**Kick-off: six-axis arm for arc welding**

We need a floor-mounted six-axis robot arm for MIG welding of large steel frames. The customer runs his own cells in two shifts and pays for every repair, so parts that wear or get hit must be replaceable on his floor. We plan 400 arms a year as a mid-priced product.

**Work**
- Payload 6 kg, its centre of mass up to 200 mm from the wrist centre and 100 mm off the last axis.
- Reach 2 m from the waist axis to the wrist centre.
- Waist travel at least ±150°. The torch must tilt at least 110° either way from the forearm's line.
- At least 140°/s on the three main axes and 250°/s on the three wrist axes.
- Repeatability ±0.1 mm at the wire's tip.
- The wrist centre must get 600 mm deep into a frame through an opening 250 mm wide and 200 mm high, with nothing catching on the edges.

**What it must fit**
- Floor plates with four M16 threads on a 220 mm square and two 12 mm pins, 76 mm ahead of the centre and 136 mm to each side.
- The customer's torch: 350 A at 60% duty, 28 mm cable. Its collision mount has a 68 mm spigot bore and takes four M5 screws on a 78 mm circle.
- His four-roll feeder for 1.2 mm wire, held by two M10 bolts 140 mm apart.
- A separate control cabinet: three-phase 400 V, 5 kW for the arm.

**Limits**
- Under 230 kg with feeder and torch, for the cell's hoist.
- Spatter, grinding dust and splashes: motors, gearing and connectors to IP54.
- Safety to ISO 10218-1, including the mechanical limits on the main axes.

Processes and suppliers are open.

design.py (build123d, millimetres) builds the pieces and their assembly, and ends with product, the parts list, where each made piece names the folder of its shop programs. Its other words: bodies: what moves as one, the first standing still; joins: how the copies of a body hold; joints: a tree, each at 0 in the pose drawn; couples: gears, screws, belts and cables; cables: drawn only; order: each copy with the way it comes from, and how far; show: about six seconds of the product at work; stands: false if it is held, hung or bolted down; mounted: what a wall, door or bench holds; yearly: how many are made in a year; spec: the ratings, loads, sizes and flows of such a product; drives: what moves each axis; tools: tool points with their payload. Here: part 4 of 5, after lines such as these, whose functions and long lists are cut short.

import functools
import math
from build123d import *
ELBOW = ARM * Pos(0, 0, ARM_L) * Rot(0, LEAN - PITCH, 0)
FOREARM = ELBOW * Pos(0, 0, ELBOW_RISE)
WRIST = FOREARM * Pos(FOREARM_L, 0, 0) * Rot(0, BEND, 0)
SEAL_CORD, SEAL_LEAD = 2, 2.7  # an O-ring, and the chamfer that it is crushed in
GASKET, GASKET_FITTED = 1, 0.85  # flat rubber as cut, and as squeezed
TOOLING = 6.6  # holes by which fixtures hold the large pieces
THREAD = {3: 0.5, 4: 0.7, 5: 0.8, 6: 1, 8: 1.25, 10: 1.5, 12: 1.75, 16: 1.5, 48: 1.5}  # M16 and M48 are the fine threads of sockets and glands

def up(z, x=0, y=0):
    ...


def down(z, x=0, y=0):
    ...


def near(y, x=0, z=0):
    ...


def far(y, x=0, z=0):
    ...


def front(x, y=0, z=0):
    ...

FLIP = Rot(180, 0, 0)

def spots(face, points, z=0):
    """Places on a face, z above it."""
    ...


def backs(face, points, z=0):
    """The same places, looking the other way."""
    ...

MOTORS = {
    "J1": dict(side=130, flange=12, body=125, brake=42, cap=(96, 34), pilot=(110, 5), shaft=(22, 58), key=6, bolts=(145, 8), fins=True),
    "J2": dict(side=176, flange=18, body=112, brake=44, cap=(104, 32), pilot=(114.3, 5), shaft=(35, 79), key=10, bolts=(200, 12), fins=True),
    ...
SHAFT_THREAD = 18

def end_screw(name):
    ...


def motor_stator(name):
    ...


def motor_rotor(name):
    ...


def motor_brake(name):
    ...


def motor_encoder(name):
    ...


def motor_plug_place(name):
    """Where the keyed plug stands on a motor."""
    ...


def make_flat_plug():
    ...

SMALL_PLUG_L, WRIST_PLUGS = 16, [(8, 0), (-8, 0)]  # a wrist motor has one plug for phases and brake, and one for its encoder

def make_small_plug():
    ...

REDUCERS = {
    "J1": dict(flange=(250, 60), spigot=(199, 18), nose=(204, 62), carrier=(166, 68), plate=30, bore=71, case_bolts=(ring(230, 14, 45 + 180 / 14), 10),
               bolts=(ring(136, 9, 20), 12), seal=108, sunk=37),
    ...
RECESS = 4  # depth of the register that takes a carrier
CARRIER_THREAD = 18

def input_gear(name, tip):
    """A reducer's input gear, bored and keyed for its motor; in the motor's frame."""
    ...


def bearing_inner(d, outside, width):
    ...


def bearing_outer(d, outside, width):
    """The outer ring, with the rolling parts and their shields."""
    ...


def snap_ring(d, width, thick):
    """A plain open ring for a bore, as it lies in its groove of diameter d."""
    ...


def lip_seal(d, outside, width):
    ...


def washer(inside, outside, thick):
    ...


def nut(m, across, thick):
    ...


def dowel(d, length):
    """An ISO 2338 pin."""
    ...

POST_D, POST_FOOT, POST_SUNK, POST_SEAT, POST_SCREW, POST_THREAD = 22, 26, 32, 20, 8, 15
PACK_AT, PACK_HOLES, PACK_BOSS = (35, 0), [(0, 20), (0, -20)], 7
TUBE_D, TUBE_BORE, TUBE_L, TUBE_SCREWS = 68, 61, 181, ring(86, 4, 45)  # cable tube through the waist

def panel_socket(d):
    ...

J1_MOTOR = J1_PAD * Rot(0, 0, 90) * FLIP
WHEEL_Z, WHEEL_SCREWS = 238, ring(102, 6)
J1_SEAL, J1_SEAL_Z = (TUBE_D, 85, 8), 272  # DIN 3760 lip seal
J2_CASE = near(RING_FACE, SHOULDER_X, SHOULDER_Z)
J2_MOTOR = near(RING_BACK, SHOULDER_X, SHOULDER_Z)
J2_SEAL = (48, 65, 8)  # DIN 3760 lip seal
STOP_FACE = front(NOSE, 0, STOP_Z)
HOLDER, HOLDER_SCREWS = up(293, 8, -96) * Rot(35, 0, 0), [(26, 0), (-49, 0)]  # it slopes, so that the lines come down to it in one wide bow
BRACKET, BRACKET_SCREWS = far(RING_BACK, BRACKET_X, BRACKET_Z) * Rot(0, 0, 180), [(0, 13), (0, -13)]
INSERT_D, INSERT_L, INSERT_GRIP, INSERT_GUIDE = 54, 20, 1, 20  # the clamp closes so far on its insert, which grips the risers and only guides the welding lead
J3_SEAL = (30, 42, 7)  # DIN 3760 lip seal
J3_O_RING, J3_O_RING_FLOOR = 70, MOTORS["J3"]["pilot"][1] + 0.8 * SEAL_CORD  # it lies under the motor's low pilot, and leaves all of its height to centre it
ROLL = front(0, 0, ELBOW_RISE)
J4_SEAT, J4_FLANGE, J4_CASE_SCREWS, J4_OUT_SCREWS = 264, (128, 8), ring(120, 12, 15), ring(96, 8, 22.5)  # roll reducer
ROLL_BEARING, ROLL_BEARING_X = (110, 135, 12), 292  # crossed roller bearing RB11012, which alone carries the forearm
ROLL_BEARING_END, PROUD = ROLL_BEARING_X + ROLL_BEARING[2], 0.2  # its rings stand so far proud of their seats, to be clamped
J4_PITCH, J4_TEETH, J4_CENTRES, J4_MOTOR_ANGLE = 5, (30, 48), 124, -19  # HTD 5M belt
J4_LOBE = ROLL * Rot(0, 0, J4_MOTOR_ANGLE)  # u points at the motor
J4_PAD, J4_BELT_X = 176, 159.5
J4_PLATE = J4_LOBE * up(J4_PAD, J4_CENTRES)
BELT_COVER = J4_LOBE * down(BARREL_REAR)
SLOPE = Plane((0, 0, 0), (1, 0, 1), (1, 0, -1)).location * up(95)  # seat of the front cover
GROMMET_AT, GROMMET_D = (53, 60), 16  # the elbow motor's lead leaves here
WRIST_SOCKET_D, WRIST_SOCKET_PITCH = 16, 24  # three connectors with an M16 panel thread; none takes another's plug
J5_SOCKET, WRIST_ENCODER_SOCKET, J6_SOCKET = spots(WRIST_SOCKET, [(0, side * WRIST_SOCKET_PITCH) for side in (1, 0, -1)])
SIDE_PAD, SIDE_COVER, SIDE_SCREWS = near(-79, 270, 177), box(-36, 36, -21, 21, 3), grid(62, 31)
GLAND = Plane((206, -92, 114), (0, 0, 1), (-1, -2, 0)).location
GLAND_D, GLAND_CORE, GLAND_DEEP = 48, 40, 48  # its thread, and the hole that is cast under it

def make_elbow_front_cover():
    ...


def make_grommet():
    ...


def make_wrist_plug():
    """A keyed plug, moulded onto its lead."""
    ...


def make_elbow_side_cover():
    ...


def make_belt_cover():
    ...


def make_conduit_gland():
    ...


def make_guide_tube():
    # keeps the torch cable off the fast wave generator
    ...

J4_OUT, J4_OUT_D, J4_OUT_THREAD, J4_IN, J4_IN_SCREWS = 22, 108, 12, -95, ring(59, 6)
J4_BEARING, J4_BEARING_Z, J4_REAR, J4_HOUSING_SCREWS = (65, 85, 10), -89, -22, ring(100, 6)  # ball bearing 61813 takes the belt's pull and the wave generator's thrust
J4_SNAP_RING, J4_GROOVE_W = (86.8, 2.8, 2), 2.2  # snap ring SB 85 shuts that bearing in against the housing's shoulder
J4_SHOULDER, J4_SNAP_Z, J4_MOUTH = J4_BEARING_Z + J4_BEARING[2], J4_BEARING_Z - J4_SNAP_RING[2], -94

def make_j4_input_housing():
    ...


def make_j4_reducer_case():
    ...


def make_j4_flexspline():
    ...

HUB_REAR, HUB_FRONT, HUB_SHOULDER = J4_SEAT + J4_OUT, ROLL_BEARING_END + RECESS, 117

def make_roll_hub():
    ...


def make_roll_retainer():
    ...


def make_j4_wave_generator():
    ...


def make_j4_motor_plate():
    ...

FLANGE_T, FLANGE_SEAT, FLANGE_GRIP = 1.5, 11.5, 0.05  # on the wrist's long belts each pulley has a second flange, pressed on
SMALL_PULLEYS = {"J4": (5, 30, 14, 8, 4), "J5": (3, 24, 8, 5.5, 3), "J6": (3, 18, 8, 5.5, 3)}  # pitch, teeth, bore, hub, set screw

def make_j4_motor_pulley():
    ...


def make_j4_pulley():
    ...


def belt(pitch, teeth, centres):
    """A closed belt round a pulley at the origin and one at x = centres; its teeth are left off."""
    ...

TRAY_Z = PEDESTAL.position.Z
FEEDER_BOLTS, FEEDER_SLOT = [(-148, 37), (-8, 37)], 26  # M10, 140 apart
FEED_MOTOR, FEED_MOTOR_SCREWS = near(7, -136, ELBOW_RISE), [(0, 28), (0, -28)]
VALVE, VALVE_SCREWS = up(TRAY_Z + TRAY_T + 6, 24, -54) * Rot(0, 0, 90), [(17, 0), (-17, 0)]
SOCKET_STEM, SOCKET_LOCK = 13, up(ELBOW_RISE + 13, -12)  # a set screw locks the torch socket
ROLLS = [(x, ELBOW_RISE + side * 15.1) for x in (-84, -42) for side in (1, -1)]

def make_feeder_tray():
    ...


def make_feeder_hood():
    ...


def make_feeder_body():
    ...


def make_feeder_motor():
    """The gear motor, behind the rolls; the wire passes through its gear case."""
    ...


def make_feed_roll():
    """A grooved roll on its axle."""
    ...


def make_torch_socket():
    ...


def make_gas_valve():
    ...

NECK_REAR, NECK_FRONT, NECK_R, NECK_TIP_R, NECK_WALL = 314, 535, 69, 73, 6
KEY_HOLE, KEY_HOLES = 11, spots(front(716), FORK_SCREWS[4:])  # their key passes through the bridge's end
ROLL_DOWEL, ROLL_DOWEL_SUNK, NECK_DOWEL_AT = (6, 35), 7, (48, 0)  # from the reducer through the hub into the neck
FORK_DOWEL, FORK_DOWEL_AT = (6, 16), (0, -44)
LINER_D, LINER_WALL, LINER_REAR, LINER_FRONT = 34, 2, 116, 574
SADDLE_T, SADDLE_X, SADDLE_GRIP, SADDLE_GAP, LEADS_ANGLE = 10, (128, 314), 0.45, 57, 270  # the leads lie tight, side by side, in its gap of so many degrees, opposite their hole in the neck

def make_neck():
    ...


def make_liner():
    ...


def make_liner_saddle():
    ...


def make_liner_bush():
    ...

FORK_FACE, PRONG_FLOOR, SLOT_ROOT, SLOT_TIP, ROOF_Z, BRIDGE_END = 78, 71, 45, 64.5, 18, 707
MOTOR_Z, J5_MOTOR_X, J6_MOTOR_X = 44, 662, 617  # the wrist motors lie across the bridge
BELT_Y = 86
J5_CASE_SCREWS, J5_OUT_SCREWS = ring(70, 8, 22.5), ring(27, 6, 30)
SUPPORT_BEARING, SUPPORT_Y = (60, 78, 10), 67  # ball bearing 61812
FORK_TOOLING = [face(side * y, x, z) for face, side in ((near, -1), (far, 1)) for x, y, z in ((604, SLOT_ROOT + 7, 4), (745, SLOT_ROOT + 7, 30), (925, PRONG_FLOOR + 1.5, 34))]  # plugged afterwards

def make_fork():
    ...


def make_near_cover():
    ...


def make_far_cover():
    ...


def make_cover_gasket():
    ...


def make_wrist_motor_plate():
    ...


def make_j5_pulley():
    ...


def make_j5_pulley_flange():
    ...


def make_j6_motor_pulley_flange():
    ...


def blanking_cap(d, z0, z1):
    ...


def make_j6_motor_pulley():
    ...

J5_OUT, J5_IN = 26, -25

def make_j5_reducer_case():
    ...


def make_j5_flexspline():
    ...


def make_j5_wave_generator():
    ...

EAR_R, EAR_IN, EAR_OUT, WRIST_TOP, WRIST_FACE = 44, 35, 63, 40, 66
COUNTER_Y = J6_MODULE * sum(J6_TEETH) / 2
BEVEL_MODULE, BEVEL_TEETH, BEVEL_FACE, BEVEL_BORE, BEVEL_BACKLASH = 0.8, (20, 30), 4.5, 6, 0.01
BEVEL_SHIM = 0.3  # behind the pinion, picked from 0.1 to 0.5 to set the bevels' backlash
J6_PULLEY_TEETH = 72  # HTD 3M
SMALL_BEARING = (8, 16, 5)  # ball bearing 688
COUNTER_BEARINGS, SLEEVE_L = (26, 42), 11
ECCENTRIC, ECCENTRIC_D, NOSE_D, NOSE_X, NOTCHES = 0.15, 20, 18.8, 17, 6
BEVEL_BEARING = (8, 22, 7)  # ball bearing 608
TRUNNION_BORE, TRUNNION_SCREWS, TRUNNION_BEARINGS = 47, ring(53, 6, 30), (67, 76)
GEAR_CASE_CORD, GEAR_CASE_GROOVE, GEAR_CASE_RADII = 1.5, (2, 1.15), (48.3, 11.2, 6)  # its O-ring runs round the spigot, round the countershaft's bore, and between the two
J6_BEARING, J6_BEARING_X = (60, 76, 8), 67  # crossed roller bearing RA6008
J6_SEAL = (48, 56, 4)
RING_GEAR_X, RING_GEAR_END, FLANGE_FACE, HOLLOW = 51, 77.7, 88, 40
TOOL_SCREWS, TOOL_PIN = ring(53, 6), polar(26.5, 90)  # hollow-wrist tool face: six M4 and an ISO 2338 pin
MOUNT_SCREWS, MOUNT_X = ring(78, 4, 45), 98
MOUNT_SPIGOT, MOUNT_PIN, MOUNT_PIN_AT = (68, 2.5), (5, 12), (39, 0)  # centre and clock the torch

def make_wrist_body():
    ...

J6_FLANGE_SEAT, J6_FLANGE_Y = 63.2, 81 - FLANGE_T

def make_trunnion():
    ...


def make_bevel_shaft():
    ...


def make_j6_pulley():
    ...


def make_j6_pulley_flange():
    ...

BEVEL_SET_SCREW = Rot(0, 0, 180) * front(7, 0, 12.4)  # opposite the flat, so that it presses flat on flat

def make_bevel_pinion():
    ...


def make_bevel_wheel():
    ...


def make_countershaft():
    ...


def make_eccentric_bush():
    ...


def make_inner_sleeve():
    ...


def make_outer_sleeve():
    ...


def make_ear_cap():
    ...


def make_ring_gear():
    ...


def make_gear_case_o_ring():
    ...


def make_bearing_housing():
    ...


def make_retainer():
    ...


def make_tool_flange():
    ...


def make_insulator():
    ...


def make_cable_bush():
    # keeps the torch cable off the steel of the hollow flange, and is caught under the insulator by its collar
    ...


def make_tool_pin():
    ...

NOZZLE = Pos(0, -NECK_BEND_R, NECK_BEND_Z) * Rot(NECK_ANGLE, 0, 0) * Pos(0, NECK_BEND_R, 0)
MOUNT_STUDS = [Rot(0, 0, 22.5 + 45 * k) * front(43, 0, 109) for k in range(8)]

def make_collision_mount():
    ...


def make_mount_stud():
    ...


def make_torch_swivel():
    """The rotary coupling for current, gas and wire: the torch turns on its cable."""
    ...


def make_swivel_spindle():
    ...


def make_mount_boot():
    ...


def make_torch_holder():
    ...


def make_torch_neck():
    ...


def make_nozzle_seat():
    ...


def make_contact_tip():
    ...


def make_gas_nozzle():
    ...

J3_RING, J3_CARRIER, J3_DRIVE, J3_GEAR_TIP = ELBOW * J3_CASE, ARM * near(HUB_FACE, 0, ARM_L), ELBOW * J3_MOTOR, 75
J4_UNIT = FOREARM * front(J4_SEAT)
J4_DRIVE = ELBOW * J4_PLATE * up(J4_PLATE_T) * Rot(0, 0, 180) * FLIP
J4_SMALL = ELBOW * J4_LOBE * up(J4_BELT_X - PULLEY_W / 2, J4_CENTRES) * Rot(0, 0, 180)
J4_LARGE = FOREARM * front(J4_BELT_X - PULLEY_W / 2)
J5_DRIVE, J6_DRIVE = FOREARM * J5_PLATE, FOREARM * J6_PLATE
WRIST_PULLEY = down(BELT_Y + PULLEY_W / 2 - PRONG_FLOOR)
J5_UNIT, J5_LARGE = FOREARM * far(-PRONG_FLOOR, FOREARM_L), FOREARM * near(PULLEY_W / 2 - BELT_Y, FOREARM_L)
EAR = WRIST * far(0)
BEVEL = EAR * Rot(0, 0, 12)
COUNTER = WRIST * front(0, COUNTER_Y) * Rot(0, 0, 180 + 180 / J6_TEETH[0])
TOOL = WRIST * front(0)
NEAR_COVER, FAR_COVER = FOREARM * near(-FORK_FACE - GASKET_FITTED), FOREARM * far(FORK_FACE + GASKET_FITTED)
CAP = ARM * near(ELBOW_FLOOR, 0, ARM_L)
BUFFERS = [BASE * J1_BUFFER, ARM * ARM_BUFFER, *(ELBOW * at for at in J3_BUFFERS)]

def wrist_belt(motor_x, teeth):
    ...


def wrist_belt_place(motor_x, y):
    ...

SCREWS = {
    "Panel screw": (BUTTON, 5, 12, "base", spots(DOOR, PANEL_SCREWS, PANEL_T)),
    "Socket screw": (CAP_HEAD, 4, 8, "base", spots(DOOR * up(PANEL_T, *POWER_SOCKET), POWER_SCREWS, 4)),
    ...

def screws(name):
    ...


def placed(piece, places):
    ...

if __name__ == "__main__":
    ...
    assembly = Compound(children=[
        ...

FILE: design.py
        J3_DRIVE * motor_plug_place("J3") * make_flat_plug(),  # J3 motor plug-1
        J3_DRIVE * input_gear("J3", J3_GEAR_TIP),  # J3 input gear-1
        J4_UNIT * make_j4_reducer_case(),  # J4 reducer case-1
        J4_UNIT * make_j4_flexspline(),  # J4 flexspline-1
        J4_UNIT * make_j4_wave_generator(),  # J4 wave generator-1
        FOREARM * front(0) * make_roll_hub(),  # Roll hub-1
        FOREARM * front(ROLL_BEARING_X) * bearing_inner(*ROLL_BEARING),  # Roll bearing inner ring-1
        FOREARM * front(ROLL_BEARING_X) * bearing_outer(*ROLL_BEARING),  # Roll bearing outer ring-1
        FOREARM * front(ROLL_BEARING_END) * make_roll_retainer(),  # Roll retainer-1
        J4_UNIT * make_j4_input_housing(),  # J4 input housing-1
        J4_UNIT * up(J4_BEARING_Z) * bearing_inner(*J4_BEARING),  # J4 input bearing inner ring-1
        J4_UNIT * up(J4_BEARING_Z) * bearing_outer(*J4_BEARING),  # J4 input bearing outer ring-1
        J4_UNIT * up(J4_SNAP_Z) * snap_ring(*J4_SNAP_RING),  # J4 snap ring-1
        J4_LARGE * make_j4_pulley(),  # J4 pulley-1
        ELBOW * J4_PLATE * make_j4_motor_plate(),  # J4 motor plate-1
        J4_DRIVE * motor_stator("J4"),  # J4 motor stator-1
        J4_DRIVE * motor_rotor("J4"),  # J4 motor rotor-1
        J4_DRIVE * motor_brake("J4"),  # J4 motor brake-1
        J4_DRIVE * motor_encoder("J4"),  # J4 motor encoder-1
        J4_DRIVE * motor_plug_place("J4") * make_flat_plug(),  # J4 motor plug-1
        J4_SMALL * make_j4_motor_pulley(),  # J4 motor pulley-1
        ELBOW * J4_LOBE * up(J4_BELT_X) * belt(J4_PITCH, J4_TEETH[::-1], J4_CENTRES),  # J4 belt-1
        ELBOW * BELT_COVER * make_belt_cover(),  # Belt cover-1
        ELBOW * BELT_COVER * FLIP * make_guide_tube(),  # Guide tube-1
        ELBOW * SLOPE * make_elbow_front_cover(),  # Elbow front cover-1
        ELBOW * SLOPE * Pos(*GROMMET_AT) * make_grommet(),  # Grommet-1
        ELBOW * J5_SOCKET * panel_socket(WRIST_SOCKET_D),  # J5 wrist socket-1
        ELBOW * J5_SOCKET * make_wrist_plug(),  # J5 wrist plug-1
        ELBOW * J6_SOCKET * panel_socket(WRIST_SOCKET_D),  # J6 wrist socket-1
        ELBOW * J6_SOCKET * make_wrist_plug(),  # J6 wrist plug-1
        ELBOW * WRIST_ENCODER_SOCKET * panel_socket(WRIST_SOCKET_D),  # Wrist encoder socket-1
        ELBOW * WRIST_ENCODER_SOCKET * make_wrist_plug(),  # Wrist encoder plug-1
        ELBOW * SIDE_PAD * make_elbow_side_cover(),  # Elbow side cover-1

        ELBOW * GLAND * make_conduit_gland(),  # Conduit gland-1
        ELBOW * make_feeder_tray(),  # Feeder tray-1
        ELBOW * make_feeder_hood(),  # Feeder hood-1
        ELBOW * make_feeder_body(),  # Feeder body-1
        ELBOW * FEED_MOTOR * make_feeder_motor(),  # Feeder motor-1
        *placed(make_feed_roll(), spots(ELBOW * near(7), ROLLS)),  # Feed roll
        FOREARM * front(-6) * make_torch_socket(),  # Torch socket-1
        ELBOW * VALVE * make_gas_valve(),  # Gas valve-1
        *placed(washer(10.5, 20, 2), backs(ELBOW * up(TRAY_Z), FEEDER_BOLTS)),  # Feeder washer
        *placed(nut(10, 16, 8.4), backs(ELBOW * up(TRAY_Z - 2), FEEDER_BOLTS)),  # Feeder nut
        FOREARM * make_neck(),  # Neck-1
        FOREARM * make_fork(),  # Fork-1
        FOREARM * front(HUB_REAR - ROLL_DOWEL_SUNK, *NECK_DOWEL_AT) * dowel(*ROLL_DOWEL),  # Roll dowel-1
        FOREARM * front(NECK_FRONT - RECESS - FORK_DOWEL[1] / 2, *FORK_DOWEL_AT) * dowel(*FORK_DOWEL),  # Neck dowel-1
        *placed(make_liner_saddle(), [FOREARM * front(x) * Rot(0, 0, LEADS_ANGLE) for x in SADDLE_X]),  # Liner saddle
        FOREARM * front(LINER_REAR) * make_liner(),  # Liner tube-1
        FOREARM * front(NECK_FRONT - RECESS) * make_liner_bush(),  # Liner bush-1
        *placed(blanking_cap(KEY_HOLE, -16, -8), [FOREARM * at for at in KEY_HOLES]),  # Blanking cap
        *placed(blanking_cap(TOOLING, -6, 0), [FOREARM * at for at in FORK_TOOLING]),  # Small blanking cap
        *placed(make_wrist_motor_plate(), [J5_DRIVE, J6_DRIVE]),  # Wrist motor plate
        J5_DRIVE * motor_stator("Wrist"),  # J5 motor stator-1
        J5_DRIVE * motor_rotor("Wrist"),  # J5 motor rotor-1
        J5_DRIVE * motor_brake("Wrist"),  # J5 motor brake-1
        J5_DRIVE * motor_encoder("Wrist"),  # J5 motor encoder-1
        *placed(make_small_plug(), spots(J5_DRIVE * motor_plug_place("Wrist"), WRIST_PLUGS)),  # J5 motor plug
        J6_DRIVE * motor_stator("Wrist"),  # J6 motor stator-1
        J6_DRIVE * motor_rotor("Wrist"),  # J6 motor rotor-1
        J6_DRIVE * motor_brake("Wrist"),  # J6 motor brake-1
        J6_DRIVE * motor_encoder("Wrist"),  # J6 motor encoder-1
        *placed(make_small_plug(), spots(J6_DRIVE * motor_plug_place("Wrist"), WRIST_PLUGS)),  # J6 motor plug
        *placed(make_j5_pulley(), [J5_DRIVE * WRIST_PULLEY, J5_LARGE]),  # J5 pulley
        J6_DRIVE * WRIST_PULLEY * make_j6_motor_pulley(),  # J6 motor pulley-1
        *placed(make_j5_pulley_flange(), [at * up(-FLANGE_T) for at in (J5_DRIVE * WRIST_PULLEY, J5_LARGE)]),  # J5 pulley flange
        J6_DRIVE * WRIST_PULLEY * up(-FLANGE_T) * make_j6_motor_pulley_flange(),  # J6 motor pulley flange-1
        wrist_belt_place(J5_MOTOR_X, -BELT_Y) * wrist_belt(J5_MOTOR_X, [SMALL_PULLEYS["J5"][1]] * 2),  # J5 belt-1
        wrist_belt_place(J6_MOTOR_X, BELT_Y) * wrist_belt(J6_MOTOR_X, [J6_PULLEY_TEETH, SMALL_PULLEYS["J6"][1]]),  # J6 belt-1
        J5_UNIT * make_j5_reducer_case(),  # J5 reducer case-1
        J5_UNIT * up(12) * washer(42, 56, 8),  # J5 crossed roller bearing-1
        WRIST * far(-PRONG_FLOOR) * make_j5_flexspline(),  # J5 flexspline-1
        J5_UNIT * make_j5_wave_generator(),  # J5 wave generator-1
        *placed(make_cover_gasket(), [FOREARM * near(-FORK_FACE), FOREARM * near(FORK_FACE + GASKET)]),  # Cover gasket
        NEAR_COVER * make_near_cover(),  # Near cover-1
        FAR_COVER * make_far_cover(),  # Far cover-1
        WRIST * make_wrist_body(),  # Wrist body-1
        EAR * make_trunnion(),  # Trunnion-1
        EAR * up(SUPPORT_Y) * bearing_inner(*SUPPORT_BEARING),  # Support bearing inner ring-1
        EAR * up(SUPPORT_Y) * bearing_outer(*SUPPORT_BEARING),  # Support bearing outer ring-1
        *placed(bearing_inner(*BEVEL_BEARING), [EAR * up(y) for y in TRUNNION_BEARINGS]),  # Bevel bearing inner ring
        *placed(bearing_outer(*BEVEL_BEARING), [EAR * up(y) for y in TRUNNION_BEARINGS]),  # Bevel bearing outer ring
        BEVEL * make_bevel_shaft(),  # Bevel shaft-1
        BEVEL * up(COUNTER_Y) * make_bevel_pinion(),  # Bevel pinion-1
        BEVEL * up(65.5 - BEVEL_SHIM) * washer(BEVEL_BORE, 12, BEVEL_SHIM),  # Bevel shim-1
        BEVEL * make_j6_pulley(),  # J6 pulley-1
        BEVEL * up(J6_FLANGE_Y) * make_j6_pulley_flange(),  # J6 pulley flange-1
        BEVEL * up(92) * washer(3.2, 9, 0.8),  # Pulley washer-1
        WRIST * front(0, COUNTER_Y, ECCENTRIC) * make_eccentric_bush(),  # Eccentric bush-1
        COUNTER * make_countershaft(),  # Countershaft-1
        COUNTER * make_bevel_wheel(),  # Bevel wheel-1
        *placed(bearing_inner(*SMALL_BEARING), [COUNTER * up(x) for x in COUNTER_BEARINGS]),  # Counter bearing inner ring
        *placed(bearing_outer(*SMALL_BEARING), [COUNTER * up(x) for x in COUNTER_BEARINGS]),  # Counter bearing outer ring
        *placed(make_inner_sleeve(), [COUNTER * up(x - SLEEVE_L) for x in COUNTER_BEARINGS]),  # Inner sleeve
        COUNTER * up(COUNTER_BEARINGS[1] - SLEEVE_L) * make_outer_sleeve(),  # Outer sleeve-1
        EAR * up(EAR_IN - 0.8) * make_ear_cap(),  # Ear cap-1
        TOOL * up(WRIST_FACE - 23.5) * lip_seal(*J6_SEAL),  # J6 lip seal-1
        TOOL * make_ring_gear(),  # Ring gear-1
        TOOL * make_bearing_housing(),  # Bearing housing-1
        TOOL * up(WRIST_FACE + GEAR_CASE_GROOVE[1] - GEAR_CASE_CORD / 2) * make_gear_case_o_ring(),  # Gear case O-ring-1
        TOOL * up(J6_BEARING_X) * bearing_inner(*J6_BEARING),  # J6 bearing inner ring-1
        TOOL * up(J6_BEARING_X) * bearing_outer(*J6_BEARING),  # J6 bearing outer ring-1
        TOOL * make_retainer(),  # Retainer-1
        TOOL * make_tool_flange(),  # Tool flange-1
        TOOL * up(FLANGE_FACE - 7, *TOOL_PIN) * make_tool_pin(),  # Tool pin-1
        TOOL * up(FLANGE_FACE) * make_cable_bush(),  # Cable bush-1
        TOOL * make_insulator(),  # Insulator-1
        TOOL * up(MOUNT_X - 7, *MOUNT_PIN_AT) * dowel(*MOUNT_PIN),  # Mount pin-1
        TOOL * make_collision_mount(),  # Collision mount-1
        *placed(make_mount_stud(), [TOOL * at for at in MOUNT_STUDS]),  # Mount stud
        TOOL * make_torch_swivel(),  # Torch swivel-1
        TOOL * make_swivel_spindle(),  # Swivel spindle-1
        TOOL * make_mount_boot(),  # Mount boot-1
        TOOL * make_torch_holder(),  # Torch holder-1
        TOOL * make_torch_neck(),  # Torch neck-1
        TOOL * NOZZLE * make_nozzle_seat(),  # Nozzle seat-1
        TOOL * NOZZLE * make_contact_tip(),  # Contact tip-1
        TOOL * NOZZLE * make_gas_nozzle(),  # Gas nozzle-1
        *screws("Panel screw"),  # Panel screw
        *screws("Socket screw"),  # Socket screw
        *screws("Battery cover screw"),  # Battery cover screw
        *screws("Board screw"),  # Board screw
        *screws("Battery screw"),  # Battery screw
        *screws("Earth screw"),  # Earth screw
        *screws("Earth lug screw"),  # Earth lug screw
        *screws("J1 carrier bolt"),  # J1 carrier bolt
        *screws("Cable tube screw"),  # Cable tube screw
        *screws("J1 buffer screw"),  # J1 buffer screw
        *screws("Base grease plug, thread seal"),  # Base grease plug, thread seal
        *screws("J1 case bolt"),  # J1 case bolt
        *screws("J1 wheel screw, thread lock"),  # J1 wheel screw, thread lock
        *screws("J1 pinion screw, thread lock"),  # J1 pinion screw, thread lock
        *screws("J1 motor bolt"),  # J1 motor bolt
        *screws("Stop block screw"),  # Stop block screw
        *screws("Holder screw"),  # Holder screw
        *screws("Riser bracket screw, thread lock"),  # Riser bracket screw, thread lock
        *screws("Riser clamp screw, thread lock"),  # Riser clamp screw, thread lock
        *screws("Turret grease plug, thread seal"),  # Turret grease plug, thread seal
        *screws("J2 case bolt"),  # J2 case bolt
        *screws("J2 gear screw, thread lock"),  # J2 gear screw, thread lock
        *screws("J2 motor bolt"),  # J2 motor bolt
        *screws("J2 carrier bolt"),  # J2 carrier bolt
        *screws("J2 buffer screw"),  # J2 buffer screw
        *screws("Arm grease plug, thread seal"),  # Arm grease plug, thread seal
        *screws("J3 carrier bolt"),  # J3 carrier bolt
        *screws("Arm cap screw"),  # Arm cap screw
        *screws("J3 case bolt"),  # J3 case bolt
        *screws("J3 gear screw, thread lock"),  # J3 gear screw, thread lock
        *screws("J3 motor bolt"),  # J3 motor bolt
        *screws("J3 buffer screw"),  # J3 buffer screw
        *screws("Elbow grease plug, thread seal"),  # Elbow grease plug, thread seal
        *screws("J4 case screw"),  # J4 case screw
        *screws("Roll retainer screw, thread lock"),  # Roll retainer screw, thread lock
        *screws("J4 pulley screw, thread lock"),  # J4 pulley screw, thread lock
        *screws("J4 motor screw, thread lock"),  # J4 motor screw, thread lock
        *screws("J4 plate screw, thread lock"),  # J4 plate screw, thread lock
        *screws("J4 set screw, thread lock"),  # J4 set screw, thread lock
        *screws("Belt cover screw"),  # Belt cover screw
        *screws("Guide tube screw"),  # Guide tube screw
        *screws("Front cover screw"),  # Front cover screw
        *screws("Side cover screw"),  # Side cover screw
        *screws("Tray screw, thread lock"),  # Tray screw, thread lock
        *screws("Feeder bolt, thread lock"),  # Feeder bolt, thread lock
        *screws("Feed motor screw"),  # Feed motor screw
        *screws("Valve screw, thread lock"),  # Valve screw, thread lock
        *screws("Hood screw, thread lock"),  # Hood screw, thread lock
        *screws("Neck screw"),  # Neck screw
        *screws("Fork screw"),  # Fork screw
        *screws("J5 motor screw, thread lock"),  # J5 motor screw, thread lock
        *screws("J6 motor screw, thread lock"),  # J6 motor screw, thread lock
        *screws("J5 plate screw, thread lock"),  # J5 plate screw, thread lock
        *screws("J6 plate screw, thread lock"),  # J6 plate screw, thread lock
        *screws("J5 motor set screw, thread lock"),  # J5 motor set screw, thread lock
        *screws("J5 input set screw, thread lock"),  # J5 input set screw, thread lock
        *screws("J6 motor set screw, thread lock"),  # J6 motor set screw, thread lock
        *screws("J5 case screw"),  # J5 case screw
        *screws("Near cover screw"),  # Near cover screw
        *screws("Far cover screw"),  # Far cover screw
        *screws("J5 output screw, thread lock"),  # J5 output screw, thread lock
        *screws("Trunnion screw, thread lock"),  # Trunnion screw, thread lock
        *screws("Sleeve set screw, thread lock"),  # Sleeve set screw, thread lock
        *screws("J6 pulley screw, thread lock"),  # J6 pulley screw, thread lock
        *screws("Bevel set screw, thread lock"),  # Bevel set screw, thread lock
        *screws("Housing screw"),  # Housing screw
        *screws("Retainer screw, thread lock"),  # Retainer screw, thread lock
        *screws("Flange screw, thread lock"),  # Flange screw, thread lock
        *screws("Tool screw, thread lock"),  # Tool screw, thread lock
        *screws("Mount screw"),  # Mount screw
        *screws("Arm earth screw"),  # Arm earth screw
        *screws("J4 housing screw, thread lock"),  # J4 housing screw, thread lock
        *screws("Socket set screw"),  # Socket set screw
        *screws("Upper fork screw"),  # Upper fork screw
        *screws("Wrist grease plug, thread seal"),  # Wrist grease plug, thread seal
    ])


# ================================================================ the product
IRON, CAST_ALUMINIUM, ALUMINIUM = "ductile iron", "aluminium A356", "aluminium 6061-T6"
GEAR_STEEL, TURNING_STEEL, SHEET, PLATE, RUBBER = "case-hardening steel 16MnCr5", "free-cutting steel 11SMnPb30", "steel DC01", "mild steel S235", "rubber NBR"
GREY, BLACK = "#a4a4b4 paint", "#141416 paint"
MOTOR_NAMES = {
    "J1": ("AC servo motor 1.5 kW 400 V, 7.2 N m, 3000 rpm, brake 24 V 12 N m, 23-bit absolute encoder", 8400),
    "J2": ("AC servo motor 2.9 kW 400 V, 18.6 N m, 3000 rpm, brake 24 V 43 N m, 23-bit absolute encoder", 19500),
    "J3": ("AC servo motor 1 kW 400 V, 3.2 N m, 3000 rpm, brake 24 V 8 N m, 23-bit absolute encoder", 4500),
    "J4": ("AC servo motor 400 W, 1.27 N m, 5000 rpm, brake 24 V 1.3 N m, 23-bit absolute encoder", 1700),
    "Wrist": ("AC servo motor 100 W, 0.32 N m, 6000 rpm, brake 24 V 0.32 N m, 23-bit absolute encoder", 720),
    "J6": ("AC servo motor 100 W, 0.32 N m, 6000 rpm, brake 24 V 0.32 N m, 23-bit absolute encoder, both plugs in keying B", 720),  # its leads can't be swapped with J5's
}
REDUCER_NAMES = {
    "J1": ("hollow cycloidal reducer RV-100C, ratio 36.75, with centre gear", 19500),
    "J2": ("cycloidal reducer RV-110E, ratio 111, with input gear", 17400),
    "J3": ("cycloidal reducer RV-42N, ratio 105, with input gear", 6300),
}
J4_REDUCER, J5_REDUCER = "strain wave reducer size 32, ratio 50, large bore, component set", "strain wave reducer size 17, ratio 80, with crossed roller bearing"
FEEDER = "four-roll wire feeder for 1.2 mm wire, with its DC gear motor 24 V 80 W and encoder"
TORCH = "robot MIG torch 350 A with rotary cable coupling, collision mount and 24 V switch"
POWER_CONNECTOR = "modular bulkhead connector size 16B with earth: two modules of 3 poles 40 A and 4 poles 10 A, 830 V; one of 6 poles 16 A, 830 V; one of 12 poles 10 A, 250 V"
TWIN_CLAMP, BUNDLE_CLAMP = "twin cable clamp for a 36 mm sleeve and a 17 mm lead", f"split cable clamp with a {INSERT_D} mm multi-cable rubber insert"
J5_WRIST_CONNECTOR = "shielded M12 power socket and plug, M-coded, IEC 61076-2-111, 5 poles and earth, 8 A 630 V"
J6_WRIST_CONNECTOR = "shielded push-pull circular power socket and plug, M16 panel thread, 5 poles and earth, 5 A 400 V, IP65"
WRIST_ENCODER_CONNECTOR = "shielded M12 signal socket and plug, A-coded, IEC 61076-2-101, 12 poles 1.5 A 30 V"


def xyz(frame, *point):
    return [round(v, 3) for v in (frame * Pos(*point or (0, 0, 0))).position]


def way(frame, *direction):
    return [round(v, 6) for v in (frame * Pos(*direction or (0, 0, 1))).position - frame.position]


def made(folder, material, finish):
    return {"folder": folder, "material": material, "finish": finish}


def bought(name, finish, grams, threads=()):
    return {"bought": name, "finish": finish, "grams": grams, **({"threads": threads} if threads else {})}


def tapped(places, d, depth, pitch=None):
    return [{"male": False, "d": d, "pitch": pitch or THREAD[d], "from": xyz(at), "to": xyz(at, 0, 0, -depth)} for at in places]


FEEDER_THREADS = tapped(spots(VALVE, VALVE_SCREWS), 4, 6) + tapped([ROLL * up(-6)], 12, SOCKET_STEM + 1, 1) + tapped([SOCKET_LOCK], 5, 7)


def socket_thread(d, length=14):
    return [{"male": True, "d": d, "pitch": 1.5, "from": [0, 0, 0], "to": [0, 0, -length]}]


def shaft_thread(name):
    return tapped([up(MOTORS[name]["shaft"][1])], end_screw(name), SHAFT_THREAD)


def carrier_threads(name):
    r = REDUCERS[name]
    return tapped(spots(up(r["carrier"][1]), r["bolts"][0]), r["bolts"][1], CARRIER_THREAD)


def motor_part(name, share, finish="#494d5e paint", threads=()):
    return bought(MOTOR_NAMES[name][0], finish, round(share * MOTOR_NAMES[name][1]), threads)


def reducer_part(name, share, finish="steel", threads=()):
    return bought(REDUCER_NAMES[name][0], finish, round(share * REDUCER_NAMES[name][1]), threads)


def o_ring_part(d):
    return {"bought": f"ORING {d}x{SEAL_CORD}"}


def soft(name, finish, grams):
    return {**bought(name, finish, grams), "material": RUBBER}


def seal_part(d, outside, width):
    return soft(f"lip seal {d} x {outside} x {width}", "black rubber", round(outside * width / 25))


def belt_part(name, grams):
    return {**bought(f"timing belt HTD {name}", "black rubber", grams), "material": "rubber CR"}


# name: body (one for all copies, or one for each), count, what it is
PIECES = {
    "Base": ("base", 1, made("base", IRON, BLACK)),
    "Connector gasket": ("base", 1, made("connector_gasket", RUBBER, "black rubber")),
    "Connector plate": ("base", 1, made("connector_plate", PLATE, BLACK)),
    "Power socket": ("base", 1, bought(POWER_CONNECTOR, "#8d9096 paint", 290)),
    "Encoder socket": ("base", 1, bought("M20 circular socket, 26 poles", "chrome", 40, socket_thread(20))),
    "Welding socket": ("base", 1, bought("insulated welding panel socket 400 A for 70 mm2, EN 60974-12", "black plastic", 170, socket_thread(30))),
    "Feeder socket": ("base", 1, bought("M20 circular socket, 12 poles 5 A", "chrome", 40, socket_thread(20))),
    "Gas inlet": ("base", 1, bought("bulkhead gas fitting for 6 mm hose", "brass", 24, socket_thread(12))),
    "Large lock nut": ("base", 2, bought("lock nut M20 x 1.5", "brass", 7, tapped([up(4)], 20, 4, 1.5))),
    "Small lock nut": ("base", 1, bought("lock nut M12 x 1.5", "brass", 3, tapped([up(4)], 12, 4, 1.5))),
    "Welding socket nut": ("base", 1, bought("lock nut M30 x 1.5", "black plastic", 4, tapped([up(5)], 30, 5, 1.5))),
    "Entry seal": ("base", 1, soft("split multi-cable grommet with strain relief for a 63 mm hole, IP54", "black rubber", 70)),
    "Welding lead seal": ("base", 1, soft("split grommet with strain relief for a 17 mm cable, 32 mm hole, IP54", "black rubber", 16)),
    "Earth lug": (["base", "lower arm"], 2, bought("crimp ring terminal M5 for 4 mm2", "tin", 2)),
    "Earth washer": ("base", 1, {"bought": "ISO7089 M8"}),
    "Battery gasket": ("base", 1, made("battery_gasket", RUBBER, "black rubber")),
    "Battery cover": ("base", 1, made("battery_cover", SHEET, BLACK)),
    "Standoff": ("base", 4, {"bought": "STANDOFF M3x8"}),
    "Battery board": ("base", 1, made("battery_board", "FR4", "green")),
    "Battery pack": ("base", 1, bought("encoder battery pack 3.6 V 5.2 Ah, two primary AA cells in a holder", "#5a3c8c plastic", 52, tapped(spots(down(0), PACK_HOLES), 3, PACK_BOSS))),
    "Cable tube": ("base", 1, made("cable_tube", "steel C45", "blackened steel")),
    "Tube O-ring": ("base", 1, o_ring_part(TUBE_D)),
    "Tube bush": ("base", 1, soft(f"rubber cable bush for a {TUBE_BORE} mm hole", "black rubber", 9)),
    "Stop post": (["base", "lower arm", "elbow", "elbow"], 4, made("stop_post", "structural steel S355", "blackened steel")),
    "Buffer": (["base", "lower arm", "elbow", "elbow"], 4, {**bought("polyurethane buffer sleeve 22 x 30 x 30", "#55565c plastic", 12), "material": "TPU"}),
    "J1 reducer case": ("turret", 1, reducer_part("J1", 0.36, "blackened steel")),
    "J1 reducer carrier": ("base", 1, reducer_part("J1", 0.39, "steel", carrier_threads("J1"))),
    "J1 rear disc": ("base", 1, reducer_part("J1", 0.1)),
    "J1 front disc": ("base", 1, reducer_part("J1", 0.1)),
    "J1 main bearing": ("turret", 2, reducer_part("J1", 0.025)),
    "J1 case O-ring": ("turret", 1, o_ring_part(REDUCERS["J1"]["spigot"][0])),
    "J1 carrier O-ring": ("base", 1, o_ring_part(REDUCERS["J1"]["seal"])),
    "J1 motor O-ring": ("turret", 1, o_ring_part(MOTORS["J1"]["pilot"][0])),
    "J1 centre gear": ("J1 centre gear", 1, bought(REDUCER_NAMES["J1"][0], "steel", 1200, tapped(spots(up(WHEEL_Z), WHEEL_SCREWS), 6, 12))),
    "Centre gear bearing inner ring": ("J1 centre gear", 2, bought("ball bearing 6816, 80 x 100 x 10", "steel", 60)),
    "Centre gear bearing outer ring": (["base", "turret"], 2, bought("ball bearing 6816, 80 x 100 x 10", "steel", 90)),
    "J1 wheel": ("J1 centre gear", 1, made("j1_wheel", GEAR_STEEL, "steel")),
    "Turret": ("turret", 1, made("turret", IRON, GREY)),
    "J1 lip seal": ("turret", 1, seal_part(*J1_SEAL)),
    "J1 motor stator": ("turret", 1, motor_part("J1", 0.5)),
    "J1 motor rotor": ("J1 rotor", 1, motor_part("J1", 0.25, "steel", shaft_thread("J1"))),
    "J1 motor brake": ("turret", 1, motor_part("J1", 0.2)),
    "J1 motor encoder": ("turret", 1, motor_part("J1", 0.04, "black plastic")),
    "J1 motor plug": ("turret", 1, motor_part("J1", 0.01, "chrome")),
    "J1 encoder plug": ("turret", 1, motor_part("J1", 0.001, "chrome")),
    "J1 pinion": ("J1 rotor", 1, made("j1_pinion", GEAR_STEEL, "steel")),
    "Pinion washer": ("J1 rotor", 1, bought("shaft end washer 6.4 x 28 x 3", "zinc steel", 14)),
    "Stop block": ("turret", 1, made("stop_block", "steel C45", "blackened steel")),
    "Conduit holder": ("turret", 1, bought(TWIN_CLAMP, "black plastic", 35)),
    "Conduit holder cap": ("turret", 1, bought(TWIN_CLAMP, "black plastic", 30)),
    "Riser bracket": ("turret", 1, made("riser_bracket", PLATE, BLACK)),
    "Riser clamp": ("turret", 1, bought(BUNDLE_CLAMP, "black plastic", 35)),
    "Riser clamp cap": ("turret", 1, bought(BUNDLE_CLAMP, "black plastic", 15)),
    "Riser clamp insert": ("turret", 1, soft(BUNDLE_CLAMP, "black rubber", 42)),
    "J2 reducer case": ("turret", 1, reducer_part("J2", 0.36, "blackened steel")),
    "J2 reducer carrier": ("lower arm", 1, reducer_part("J2", 0.39, "steel", carrier_threads("J2"))),
    "J2 rear disc": ("lower arm", 1, reducer_part("J2", 0.1)),
    "J2 front disc": ("lower arm", 1, reducer_part("J2", 0.1)),
    "J2 main bearing": ("turret", 2, reducer_part("J2", 0.025)),
    "J2 case O-ring": ("turret", 1, o_ring_part(REDUCERS["J2"]["spigot"][0])),
    "J2 carrier O-ring": ("lower arm", 1, o_ring_part(REDUCERS["J2"]["seal"])),
    "J2 motor O-ring": ("turret", 1, o_ring_part(MOTORS["J2"]["pilot"][0])),
    "J2 lip seal": ("turret", 1, seal_part(*J2_SEAL)),
    "J2 motor stator": ("turret", 1, motor_part("J2", 0.5)),
    "J2 motor rotor": ("J2 rotor", 1, motor_part("J2", 0.25, "steel", shaft_thread("J2"))),
    "J2 motor brake": ("turret", 1, motor_part("J2", 0.2)),
    "J2 motor encoder": ("turret", 1, motor_part("J2", 0.04, "black plastic")),
    "J2 motor plug": ("turret", 1, motor_part("J2", 0.01, "chrome")),
    "J2 encoder plug": ("turret", 1, motor_part("J2", 0.0004, "chrome")),
    "J2 input gear": ("J2 rotor", 1, bought(REDUCER_NAMES["J2"][0], "steel", 640)),
    "Lower arm": ("lower arm", 1, made("lower_arm", CAST_ALUMINIUM, GREY)),
    "Shoulder dowel": ("lower arm", 1, {"bought": "ISO2338 12x24"}),
    "Elbow dowel": ("lower arm", 1, {"bought": "ISO2338 8x20"}),
    "Shoulder pressure plate": ("lower arm", 3, made("shoulder_pressure_plate", "steel C45", "blackened steel")),
    "Elbow pressure ring": ("lower arm", 1, made("elbow_pressure_ring", "steel C45", "blackened steel")),
    "Arm cap": ("lower arm", 1, made("arm_cap", ALUMINIUM, GREY)),
    "J3 reducer case": ("elbow", 1, reducer_part("J3", 0.36, "blackened steel")),
    "J3 reducer carrier": ("lower arm", 1, reducer_part("J3", 0.39, "steel", carrier_threads("J3"))),
    "J3 rear disc": ("lower arm", 1, reducer_part("J3", 0.1)),
    "J3 front disc": ("lower arm", 1, reducer_part("J3", 0.1)),
    "J3 main bearing": ("elbow", 2, reducer_part("J3", 0.025)),
    "J3 case O-ring": ("elbow", 1, o_ring_part(REDUCERS["J3"]["spigot"][0])),
    "J3 carrier O-ring": ("lower arm", 1, o_ring_part(REDUCERS["J3"]["seal"])),
    "J3 motor O-ring": ("elbow", 1, o_ring_part(J3_O_RING)),
    "Elbow housing": ("elbow", 1, made("elbow_housing", CAST_ALUMINIUM, GREY)),
    "J3 lip seal": ("elbow", 1, seal_part(*J3_SEAL)),
    "J3 motor stator": ("elbow", 1, motor_part("J3", 0.5)),
    "J3 motor rotor": ("J3 rotor", 1, motor_part("J3", 0.25, "steel", shaft_thread("J3"))),
    "J3 motor brake": ("elbow", 1, motor_part("J3", 0.2)),
    "J3 motor encoder": ("elbow", 1, motor_part("J3", 0.04, "black plastic")),
    "J3 motor plug": ("elbow", 1, motor_part("J3", 0.01, "black plastic")),
    "J3 input gear": ("J3 rotor", 1, bought(REDUCER_NAMES["J3"][0], "steel", 210)),
    "J4 reducer case": ("elbow", 1, bought(J4_REDUCER, "steel", 1240, tapped(spots(down(J4_REAR), J4_HOUSING_SCREWS), 4, 9))),
    "J4 flexspline": ("forearm", 1, bought(J4_REDUCER, "steel", 600, tapped(spots(up(J4_OUT), J4_OUT_SCREWS), 6, J4_OUT_THREAD))),
    "J4 wave generator": ("J4 input", 1, bought(J4_REDUCER, "steel", 1010, tapped(spots(down(J4_IN), J4_IN_SCREWS), 3, 12))),
    "Roll hub": ("forearm", 1, made("roll_hub", "steel C45", "steel")),
    "Roll bearing inner ring": ("forearm", 1, bought("crossed roller bearing RB11012 UU, 110 x 135 x 12", "steel", 150)),
    "Roll bearing outer ring": ("elbow", 1, bought("crossed roller bearing RB11012 UU, 110 x 135 x 12", "steel", 250)),
    "Roll retainer": ("elbow", 1, made("roll_retainer", "steel C45", "blackened steel")),
    "J4 input housing": ("elbow", 1, made("j4_input_housing", ALUMINIUM, "aluminium")),
    "J4 input bearing inner ring": ("J4 input", 1, bought("ball bearing 61813-2RZ, 65 x 85 x 10", "steel", 52)),
    "J4 input bearing outer ring": ("elbow", 1, bought("ball bearing 61813-2RZ, 65 x 85 x 10", "steel", 78)),
    "J4 snap ring": ("elbow", 1, {**bought("snap ring (circlip) SB 85 for an 85 mm bore, 2.8 x 2", "blackened steel", 11), "material": "spring steel", "flexible": True}),
    "J4 pulley": ("J4 input", 1, made("j4_pulley", ALUMINIUM, "aluminium")),
    "J4 motor plate": ("elbow", 1, made("j4_motor_plate", PLATE, "blackened steel")),
    "J4 motor stator": ("elbow", 1, motor_part("J4", 0.5)),
    "J4 motor rotor": ("J4 rotor", 1, motor_part("J4", 0.25, "steel")),
    "J4 motor brake": ("elbow", 1, motor_part("J4", 0.2)),
    "J4 motor encoder": ("elbow", 1, motor_part("J4", 0.04, "black plastic")),
    "J4 motor plug": ("elbow", 1, motor_part("J4", 0.01, "black plastic")),
    "J4 motor pulley": ("J4 rotor", 1, made("j4_motor_pulley", ALUMINIUM, "aluminium")),
    "J4 belt": ("elbow", 1, belt_part("445-5M-9, 5 mm pitch", 15)),
    "Belt cover": ("elbow", 1, made("belt_cover", SHEET, GREY)),
    "Guide tube": ("elbow", 1, made("guide_tube", ALUMINIUM, "aluminium")),
    "Elbow front cover": ("elbow", 1, made("elbow_front_cover", SHEET, GREY)),
    "Grommet": ("elbow", 1, soft("split grommet for a 9 mm cable, 16 mm hole", "black rubber", 2)),
    "J5 wrist socket": ("elbow", 1, bought(J5_WRIST_CONNECTOR, "chrome", 22, socket_thread(WRIST_SOCKET_D))),
    "J5 wrist plug": ("elbow", 1, bought(J5_WRIST_CONNECTOR, "black plastic", 20)),
    "J6 wrist socket": ("elbow", 1, bought(J6_WRIST_CONNECTOR, "chrome", 22, socket_thread(WRIST_SOCKET_D))),
    "J6 wrist plug": ("elbow", 1, bought(J6_WRIST_CONNECTOR, "black plastic", 20)),
    "Wrist encoder socket": ("elbow", 1, bought(WRIST_ENCODER_CONNECTOR, "chrome", 20, socket_thread(WRIST_SOCKET_D))),
    "Wrist encoder plug": ("elbow", 1, bought(WRIST_ENCODER_CONNECTOR, "black plastic", 18)),
    "Elbow side cover": ("elbow", 1, made("elbow_side_cover", SHEET, "#8f8f9e paint")),
    "Conduit gland": ("elbow", 1, bought("clamping conduit gland M48 x 1.5 for a 36 mm sleeve", "black plastic", 55, socket_thread(GLAND_D, 12))),
    "Feeder tray": ("elbow", 1, made("feeder_tray", PLATE, BLACK)),
    "Feeder hood": ("elbow", 1, made("feeder_hood", SHEET, "#c4c4c6 paint")),
    "Feeder body": ("elbow", 1, bought(FEEDER, "black plastic", 1500, FEEDER_THREADS)),
    "Feeder motor": ("elbow", 1, bought(FEEDER, "#6f7a78 paint", 1400, tapped(backs(Location(), FEED_MOTOR_SCREWS), 5, 12))),
    "Feed roll": ("elbow", 4, bought(FEEDER, "steel", 80)),
    "Torch socket": ("elbow", 1, bought("torch cable socket 350 A, M12 stem", "brass", 240, [{"male": True, "d": 12, "pitch": 1, "from": [0, 0, 0], "to": [0, 0, -SOCKET_STEM]}])),
    "Gas valve": ("elbow", 1, bought("gas solenoid valve 24 V 7 W", "brass", 180)),
    "Feeder washer": ("elbow", 2, {"bought": "ISO7089 M10"}),
    "Feeder nut": ("elbow", 2, {"bought": "ISO4032 M10"}),
    "Neck": ("forearm", 1, made("neck", CAST_ALUMINIUM, GREY)),
    "Fork": ("forearm", 1, made("fork", CAST_ALUMINIUM, GREY)),
    "Roll dowel": ("forearm", 1, {"bought": "ISO2338 6x35"}),
    "Neck dowel": ("forearm", 1, {"bought": "ISO2338 6x16"}),
    "Liner saddle": ("elbow", 2, made("liner_saddle", RUBBER, "black rubber")),
    "Liner tube": ("elbow", 1, made("liner_tube", "acetal (POM)", "black plastic")),
    "Liner bush": ("forearm", 1, {**bought("nylon plain bush 35 x 44 x 28", "black plastic", 18), "material": "PA6"}),
    "Blanking cap": ("forearm", 2, soft("rubber blanking cap for an 11 mm hole", "black rubber", 1)),
    "Small blanking cap": ("forearm", 6, soft("rubber blanking cap for a 6.6 mm hole", "#8f8f9e rubber", 0.3)),
    "Wrist motor plate": ("forearm", 2, made("wrist_motor_plate", PLATE, "blackened steel")),
    "J5 motor stator": ("forearm", 1, motor_part("Wrist", 0.5)),
    "J5 motor rotor": ("J5 rotor", 1, motor_part("Wrist", 0.25, "steel")),
    "J5 motor brake": ("forearm", 1, motor_part("Wrist", 0.2)),
    "J5 motor encoder": ("forearm", 1, motor_part("Wrist", 0.04, "black plastic")),
    "J5 motor plug": ("forearm", 2, motor_part("Wrist", 0.005, "black plastic")),
    "J6 motor stator": ("forearm", 1, motor_part("J6", 0.5)),
    "J6 motor rotor": ("J6 rotor", 1, motor_part("J6", 0.25, "steel")),
    "J6 motor brake": ("forearm", 1, motor_part("J6", 0.2)),
    "J6 motor encoder": ("forearm", 1, motor_part("J6", 0.04, "black plastic")),
    "J6 motor plug": ("forearm", 2, motor_part("J6", 0.005, "black plastic")),
    "J5 pulley": (["J5 rotor", "J5 input"], 2, made("j5_pulley", ALUMINIUM, "aluminium")),
    "J6 motor pulley": ("J6 rotor", 1, made("j6_motor_pulley", ALUMINIUM, "aluminium")),
    "J5 pulley flange": (["J5 rotor", "J5 input"], 2, made("j5_pulley_flange", ALUMINIUM, "aluminium")),
    "J6 motor pulley flange": ("J6 rotor", 1, made("j6_motor_pulley_flange", ALUMINIUM, "aluminium")),

    "J5 belt": ("forearm", 1, belt_part("753-3M-9, 3 mm pitch", 17)),
    "J6 belt": ("forearm", 1, belt_part("909-3M-9, 3 mm pitch", 20)),
    "J5 reducer case": ("forearm", 1, bought(J5_REDUCER, "steel", 360)),
    "J5 crossed roller bearing": ("forearm", 1, bought(J5_REDUCER, "steel", 65)),
    "J5 flexspline": ("wrist", 1, bought(J5_REDUCER, "steel", 180, tapped(spots(up(J5_OUT), J5_OUT_SCREWS), 5, 10))),
    "J5 wave generator": ("J5 input", 1, bought(J5_REDUCER, "steel", 75)),
    "Cover gasket": ("forearm", 2, made("cover_gasket", RUBBER, "#77787f rubber")),
    "Near cover": ("forearm", 1, made("near_cover", CAST_ALUMINIUM, GREY)),
    "Far cover": ("forearm", 1, made("far_cover", CAST_ALUMINIUM, GREY)),
    "Wrist body": ("wrist", 1, made("wrist_body", CAST_ALUMINIUM, GREY)),
    "Trunnion": ("wrist", 1, made("trunnion", "steel C45", "steel")),
    "Support bearing inner ring": ("wrist", 1, bought("ball bearing 61812-2RS, 60 x 78 x 10", "steel", 44)),
    "Support bearing outer ring": ("forearm", 1, bought("ball bearing 61812-2RS, 60 x 78 x 10", "steel", 66)),
    "Bevel bearing inner ring": ("J6 bevel shaft", 2, {"bought": "BEARING 608"}),
    "Bevel bearing outer ring": ("wrist", 2, {"bought": "BEARING 608"}),
    "Bevel shaft": ("J6 bevel shaft", 1, made("bevel_shaft", "alloy steel 42CrMo4", "steel")),
    "Bevel pinion": ("J6 bevel shaft", 1, bought("hardened and lapped bevel gear, module 0.8, 20 teeth, D bore", "steel", 6)),
    "Bevel shim": ("J6 bevel shaft", 1, bought("shim ring DIN 988 6 x 12 x 0.3", "steel", 0.2)),
    "J6 pulley": ("J6 bevel shaft", 1, made("j6_pulley", ALUMINIUM, "aluminium")),
    "J6 pulley flange": ("J6 bevel shaft", 1, made("j6_pulley_flange", ALUMINIUM, "aluminium")),
    "Pulley washer": ("J6 bevel shaft", 1, bought("washer ISO 7093 M3", "zinc steel", 0.4)),
    "Eccentric bush": ("wrist", 1, made("eccentric_bush", TURNING_STEEL, "steel")),
    "Countershaft": ("J6 countershaft", 1, made("countershaft", GEAR_STEEL, "steel")),
    "Bevel wheel": ("J6 countershaft", 1, bought("hardened and lapped bevel gear, module 0.8, 30 teeth, D bore", "steel", 16, tapped([BEVEL_SET_SCREW], 3, 4))),
    "Counter bearing inner ring": ("J6 countershaft", 2, {"bought": "BEARING 688"}),
    "Counter bearing outer ring": ("wrist", 2, {"bought": "BEARING 688"}),
    "Inner sleeve": ("J6 countershaft", 2, made("inner_sleeve", TURNING_STEEL, "steel")),
    "Outer sleeve": ("wrist", 1, made("outer_sleeve", TURNING_STEEL, "steel")),
    "Ear cap": ("wrist", 1, soft("rubber sealing cap 47 x 4", "#8f8f9e rubber", 8)),
    "J6 lip seal": ("wrist", 1, seal_part(*J6_SEAL)),
    "Ring gear": ("flange", 1, made("ring_gear", "alloy steel 42CrMo4", "steel")),  # cut from heat-treated bar and never quenched, so that it stays round
    "Bearing housing": ("wrist", 1, made("bearing_housing", "steel C45", "blackened steel")),
    "Gear case O-ring": ("wrist", 1, soft(f"O-ring 100 x {GEAR_CASE_CORD} NBR", "black rubber", 0.7)),
    "J6 bearing inner ring": ("flange", 1, bought("crossed roller bearing RA6008 UU, 60 x 76 x 8", "steel", 36)),
    "J6 bearing outer ring": ("wrist", 1, bought("crossed roller bearing RA6008 UU, 60 x 76 x 8", "steel", 54)),
    "Retainer": ("wrist", 1, made("retainer", "steel C45", "blackened steel")),
    "Tool flange": ("flange", 1, made("tool_flange", "steel C45", "blackened steel")),
    "Tool pin": ("flange", 1, {"bought": "ISO2338 6x12"}),
    "Cable bush": ("flange", 1, bought("nylon collar bush 36 x 40 x 45", "black plastic", 12)),
    "Insulator": ("flange", 1, made("insulator", "phenolic laminate", "black plastic")),
    "Mount pin": ("flange", 1, {"bought": "ISO2338 5x12"}),
    "Collision mount": ("flange", 1, bought(TORCH, "#1e1e22 paint", 780)),
    "Mount stud": ("flange", 8, bought(TORCH, "chrome", 0.5)),
    "Torch swivel": ("flange", 1, bought(TORCH, "brass", 140)),
    "Swivel spindle": ("flange", 1, bought(TORCH, "brass", 150)),
    "Mount boot": ("flange", 1, bought(TORCH, "#26262c rubber", 120)),
    "Torch holder": ("flange", 1, bought(TORCH, "black plastic", 380)),
    "Torch neck": ("flange", 1, bought(TORCH, "#26262c rubber", 330)),
    "Nozzle seat": ("flange", 1, bought(TORCH, "brass", 90)),
    "Contact tip": ("flange", 1, bought(TORCH, "copper", 14)),
    "Gas nozzle": ("flange", 1, bought(TORCH, "chrome", 75)),
}
BRIGHT_SCREWS = ("Earth screw", "Stop block screw", "J2 case bolt", "J3 buffer screw", "Side cover screw", "Housing screw")
PIECES |= {name: (body, len(places), {"bought": f"{kind} M{size}x{length}", **({"finish": "zinc steel"} if name in BRIGHT_SCREWS else {})})
           for name, (kind, size, length, body, places) in SCREWS.items()}


def copies(*names):
    """The copies of these pieces; a name that ends in a number is one copy."""
    return [copy for name in names for copy in ([f"{name}-{k + 1}" for k in range(PIECES[name][1])] if name in PIECES else [name])]


def bodies():
    found = {"base": []}
    for name, (body, count, _) in PIECES.items():
        for copy, owner in zip(copies(name), [body] * count if isinstance(body, str) else body):
            found.setdefault(owner, []).append(copy)
    return found


def hinge(name, on, moves, frame, travel=None):
    return {"name": name, "type": "hinge", "on": on, "moves": moves, "at": xyz(frame), "axis": way(frame), **({"range": travel} if travel else {})}


def drive(joint, motor, rated, peak, speed):
    return {"joint": joint, "by": copies(f"{motor} motor stator", f"{motor} motor rotor"), "rated": rated, "peak": peak, "speed": speed, "brake": True}


def couple(follows, drives, first, second, **more):
    return {"follows": follows, "drive": drives, "between": [copies(first)[0], copies(second)[0]], **more}


def put(frame, travel, *names):
    """These come in along the frame's z, from its + side."""
    return {"put": copies(*names), "from": way(frame), "travel": travel}


def first(*names):
    return {"put": copies(*names)}


def drive_in(*names):
    """Screws go in along their own axes; those that point one way, in one step."""
    steps = {}
    for name in names:
        for copy, at in zip(copies(name), SCREWS[name][4]):
            steps.setdefault((name, *(round(v, 3) + 0 for v in way(at))), {"put": [], "from": way(at), "travel": SCREWS[name][2] + 2})["put"].append(copy)
    return list(steps.values())


def by_path(name, *moves):
    return {"put": copies(name), "path": list(moves)}


def wound(name):
    # an endless belt is laid over its pulleys while the motor is slid in on its slots
    return {"put": copies(name), "in_place": "wound"}


def group(name, *steps):
    return {"group": name, "steps": list(steps)}


def motor(name):
    return [f"{name} motor {part}" for part in ("stator", "rotor", "brake", "encoder", "plug")]


def reducer(name):
    return [f"{name} {part}" for part in ("reducer case", "reducer carrier", "rear disc", "front disc", "main bearing")]


def rings(name, k=1):
    return f"{name} inner ring-{k}", f"{name} outer ring-{k}"


def stop(k):
    return put(BUFFERS[k - 1], POST_SUNK + 4, f"Stop post-{k}"), put(BUFFERS[k - 1], 35, f"Buffer-{k}")


def flanged(pulley, flange, face):
    """A pulley gets its second flange on the bench."""
    return group(pulley, first(pulley), put(face, 5, flange))


def belt_drive(name, face, plate_copy, pulley, set_screw_name):
    return group(f"{name} drive", first(*motor(name)), put(face, 35, plate_copy), *drive_in(f"{name} motor screw, thread lock"), put(face, 35, pulley), *drive_in(set_screw_name))


UP, DOWN = Location(), FLIP
ORDER = [
    first("Base"), *stop(1), *drive_in("J1 buffer screw", "Base grease plug, thread seal"),
    group("waist",
          first("Turret"), put(DOWN, 90, "J1 lip seal"),
          group("centre gear", first("J1 centre gear"), put(UP, 40, "J1 wheel"), *drive_in("J1 wheel screw, thread lock"), put(DOWN, 15, *rings("Centre gear bearing")),
                put(UP, 15, *rings("Centre gear bearing", 2))),
          put(DOWN, 90, "@centre gear"),
          group("J1 reducer", first(*reducer("J1")), put(UP, 25, "J1 case O-ring"), put(DOWN, 5, "J1 carrier O-ring")),
          put(DOWN, 40, "@J1 reducer"), *drive_in("J1 case bolt")),
    put(UP, 80, "@waist"), *drive_in("J1 carrier bolt"),
    group("cable tube", first("Cable tube"), put(UP, 175, "Tube O-ring")), put(DOWN, 310, "@cable tube"), put(UP, 15, "Tube bush"), put(DOWN, 130, "Earth lug-1"), *drive_in("Cable tube screw", "Earth lug screw"),
    group("J1 drive", first(*motor("J1"), "J1 encoder plug"), put(J1_MOTOR, 65, "J1 motor O-ring"), put(J1_MOTOR, 55, "J1 pinion"), put(J1_MOTOR, 5, "Pinion washer"), *drive_in("J1 pinion screw, thread lock")),
    put(UP, 80, "@J1 drive"), *drive_in("J1 motor bolt"),
    put(STOP_FACE, 40, "Stop block"), put(HOLDER, 10, "Conduit holder"), put(HOLDER, 10, "Conduit holder cap"), *drive_in("Stop block screw", "Holder screw", "Turret grease plug, thread seal"),
    put(BRACKET, 10, "Riser bracket"), *drive_in("Riser bracket screw, thread lock"),
    group("J2 reducer", first(*reducer("J2")), put(J2_CASE, 20, "Shoulder dowel"), put(J2_CASE * FLIP, 35, "J2 case O-ring"), put(J2_CASE, 5, "J2 carrier O-ring")),
    put(J2_CASE, 70, "@J2 reducer"), *drive_in("J2 case bolt"), put(J2_MOTOR * FLIP, 120, "J2 lip seal"),
    group("J2 drive", first(*motor("J2"), "J2 encoder plug"), put(J2_MOTOR, 85, "J2 motor O-ring"), put(J2_MOTOR, 80, "J2 input gear"), *drive_in("J2 gear screw, thread lock")),
    put(J2_MOTOR * FLIP, 220, "@J2 drive"), *drive_in("J2 motor bolt"),
    group("lower arm", first("Lower arm"), *stop(2), *drive_in("J2 buffer screw")),
    put(J2_CASE, 70, "@lower arm"), put(J2_CASE, 95, "Shoulder pressure plate", "Earth lug-2"), *drive_in("J2 carrier bolt", "Arm earth screw"),
    group("elbow",
          first("Elbow housing"), *stop(3), *stop(4), *drive_in("J3 buffer screw"),
          group("J3 reducer", first(*reducer("J3")), put(J3_RING, 20, "Elbow dowel"), put(J3_RING * FLIP, 40, "J3 case O-ring"), put(J3_RING, 5, "J3 carrier O-ring")),
          put(J3_RING, 50, "@J3 reducer"), *drive_in("J3 case bolt"), put(J3_DRIVE * FLIP, 120, "J3 lip seal")),
    put(J3_RING * FLIP, 60, "@elbow"), put(CAP, 70, "Elbow pressure ring"), *drive_in("J3 carrier bolt", "Arm grease plug, thread seal", "Elbow grease plug, thread seal"), put(CAP, 70, "Arm cap"), *drive_in("Arm cap screw"),
    group("J3 drive", first(*motor("J3")), put(J3_DRIVE, 55, "J3 input gear"), *drive_in("J3 gear screw, thread lock")),
    put(J3_DRIVE * FLIP, 120, "J3 motor O-ring"), put(J3_DRIVE * FLIP, 180, "@J3 drive"), *drive_in("J3 motor bolt"),
    group("J4 reducer",
          first("J4 reducer case", "J4 flexspline", "J4 wave generator"), put(J4_UNIT * FLIP, 80, "J4 input housing"), *drive_in("J4 housing screw, thread lock"),
          put(J4_UNIT * FLIP, 20, *rings("J4 input bearing")), put(J4_UNIT * FLIP, 10, "J4 snap ring")),
    put(J4_UNIT, 140, "@J4 reducer"), *drive_in("J4 case screw"), put(J4_UNIT, 35, "Roll dowel"),
    group("roll bearing", first("Roll hub"), put(J4_UNIT, 20, *rings("Roll bearing"))),
    put(J4_UNIT, 45, "@roll bearing"), put(J4_UNIT, 30, "Roll retainer"), *drive_in("Roll retainer screw, thread lock"),
    put(J4_UNIT * FLIP, 80, "J4 pulley"), *drive_in("J4 pulley screw, thread lock"),
    belt_drive("J4", J4_DRIVE, "J4 motor plate", "J4 motor pulley", "J4 set screw, thread lock"),
    put(J4_UNIT, 160, "@J4 drive"), wound("J4 belt"), put(J4_UNIT, 170, "J4 plate screw, thread lock"),
    group("guide tube", first("Guide tube"), put(J4_UNIT * FLIP, 20, "Liner saddle-1"), put(J4_UNIT, 20, "Liner saddle-2")),
    put(J4_UNIT * FLIP, 205, "@guide tube"), put(J4_UNIT * FLIP, 12, "Belt cover"), *drive_in("Guide tube screw", "Belt cover screw"),
    put(J4_UNIT, 30, "Neck"), put(J4_UNIT, 260, "Neck screw"), put(J4_UNIT, 20, "Neck dowel"),
    group("fork", first("Fork"), put(J4_UNIT * FLIP, 40, "Liner bush"), put(NEAR_COVER, 35, *copies("Small blanking cap")[:3]), put(FAR_COVER, 35, *copies("Small blanking cap")[3:])),
    put(J4_UNIT, 15, "@fork"), *drive_in("Fork screw"), put(J4_UNIT, 200, "Upper fork screw"),
    put(J4_UNIT, 20, "Blanking cap"), put(J4_UNIT * FLIP, 460, "Liner tube"),
    group("wrist",
          first("Wrist body"), put(TOOL, 30, "J6 lip seal"),
          group("countershaft", first("Eccentric bush"), put(TOOL * FLIP, 35, *rings("Counter bearing", 2)), put(TOOL * FLIP, 30, "Outer sleeve"), put(TOOL, 50, "Countershaft"),
                put(TOOL * FLIP, 40, "Inner sleeve-2"), put(TOOL * FLIP, 30, *rings("Counter bearing"))),
          put(TOOL, 65, "@countershaft"),
          group("flange",
                first("Bearing housing"), put(TOOL, 12, *rings("J6 bearing")), put(TOOL, 8, "Retainer"), *drive_in("Retainer screw, thread lock"), put(TOOL * FLIP, 25, "Ring gear"),
                put(TOOL, 12, "Tool flange"), *drive_in("Flange screw, thread lock"), put(TOOL, 10, "Tool pin"), put(TOOL * FLIP, 30, "Gear case O-ring")),
          put(TOOL, 35, "@flange"), *drive_in("Housing screw", "Sleeve set screw, thread lock", "Wrist grease plug, thread seal")),  # the spur mesh is set before that set screw goes in
    put(J4_UNIT, 130, "@wrist"),
    put(EAR * FLIP, 45, "J5 reducer case", "J5 crossed roller bearing", "J5 flexspline", "J5 wave generator"), *drive_in("J5 case screw"), by_path("J5 output screw, thread lock", way(EAR, 0, 0, 30), way(J4_UNIT, 0, 0, 90)),
    by_path("Inner sleeve-1", way(TOOL, 0, 0, -20.5), way(EAR, 0, 0, 50)), by_path("Bevel wheel", way(TOOL, 0, 0, -10), way(EAR, 0, 0, 55)), *drive_in("Bevel set screw, thread lock"),
    by_path("Ear cap", way(EAR, 0, 0, -8), way(J4_UNIT, 0, 0, 90)),
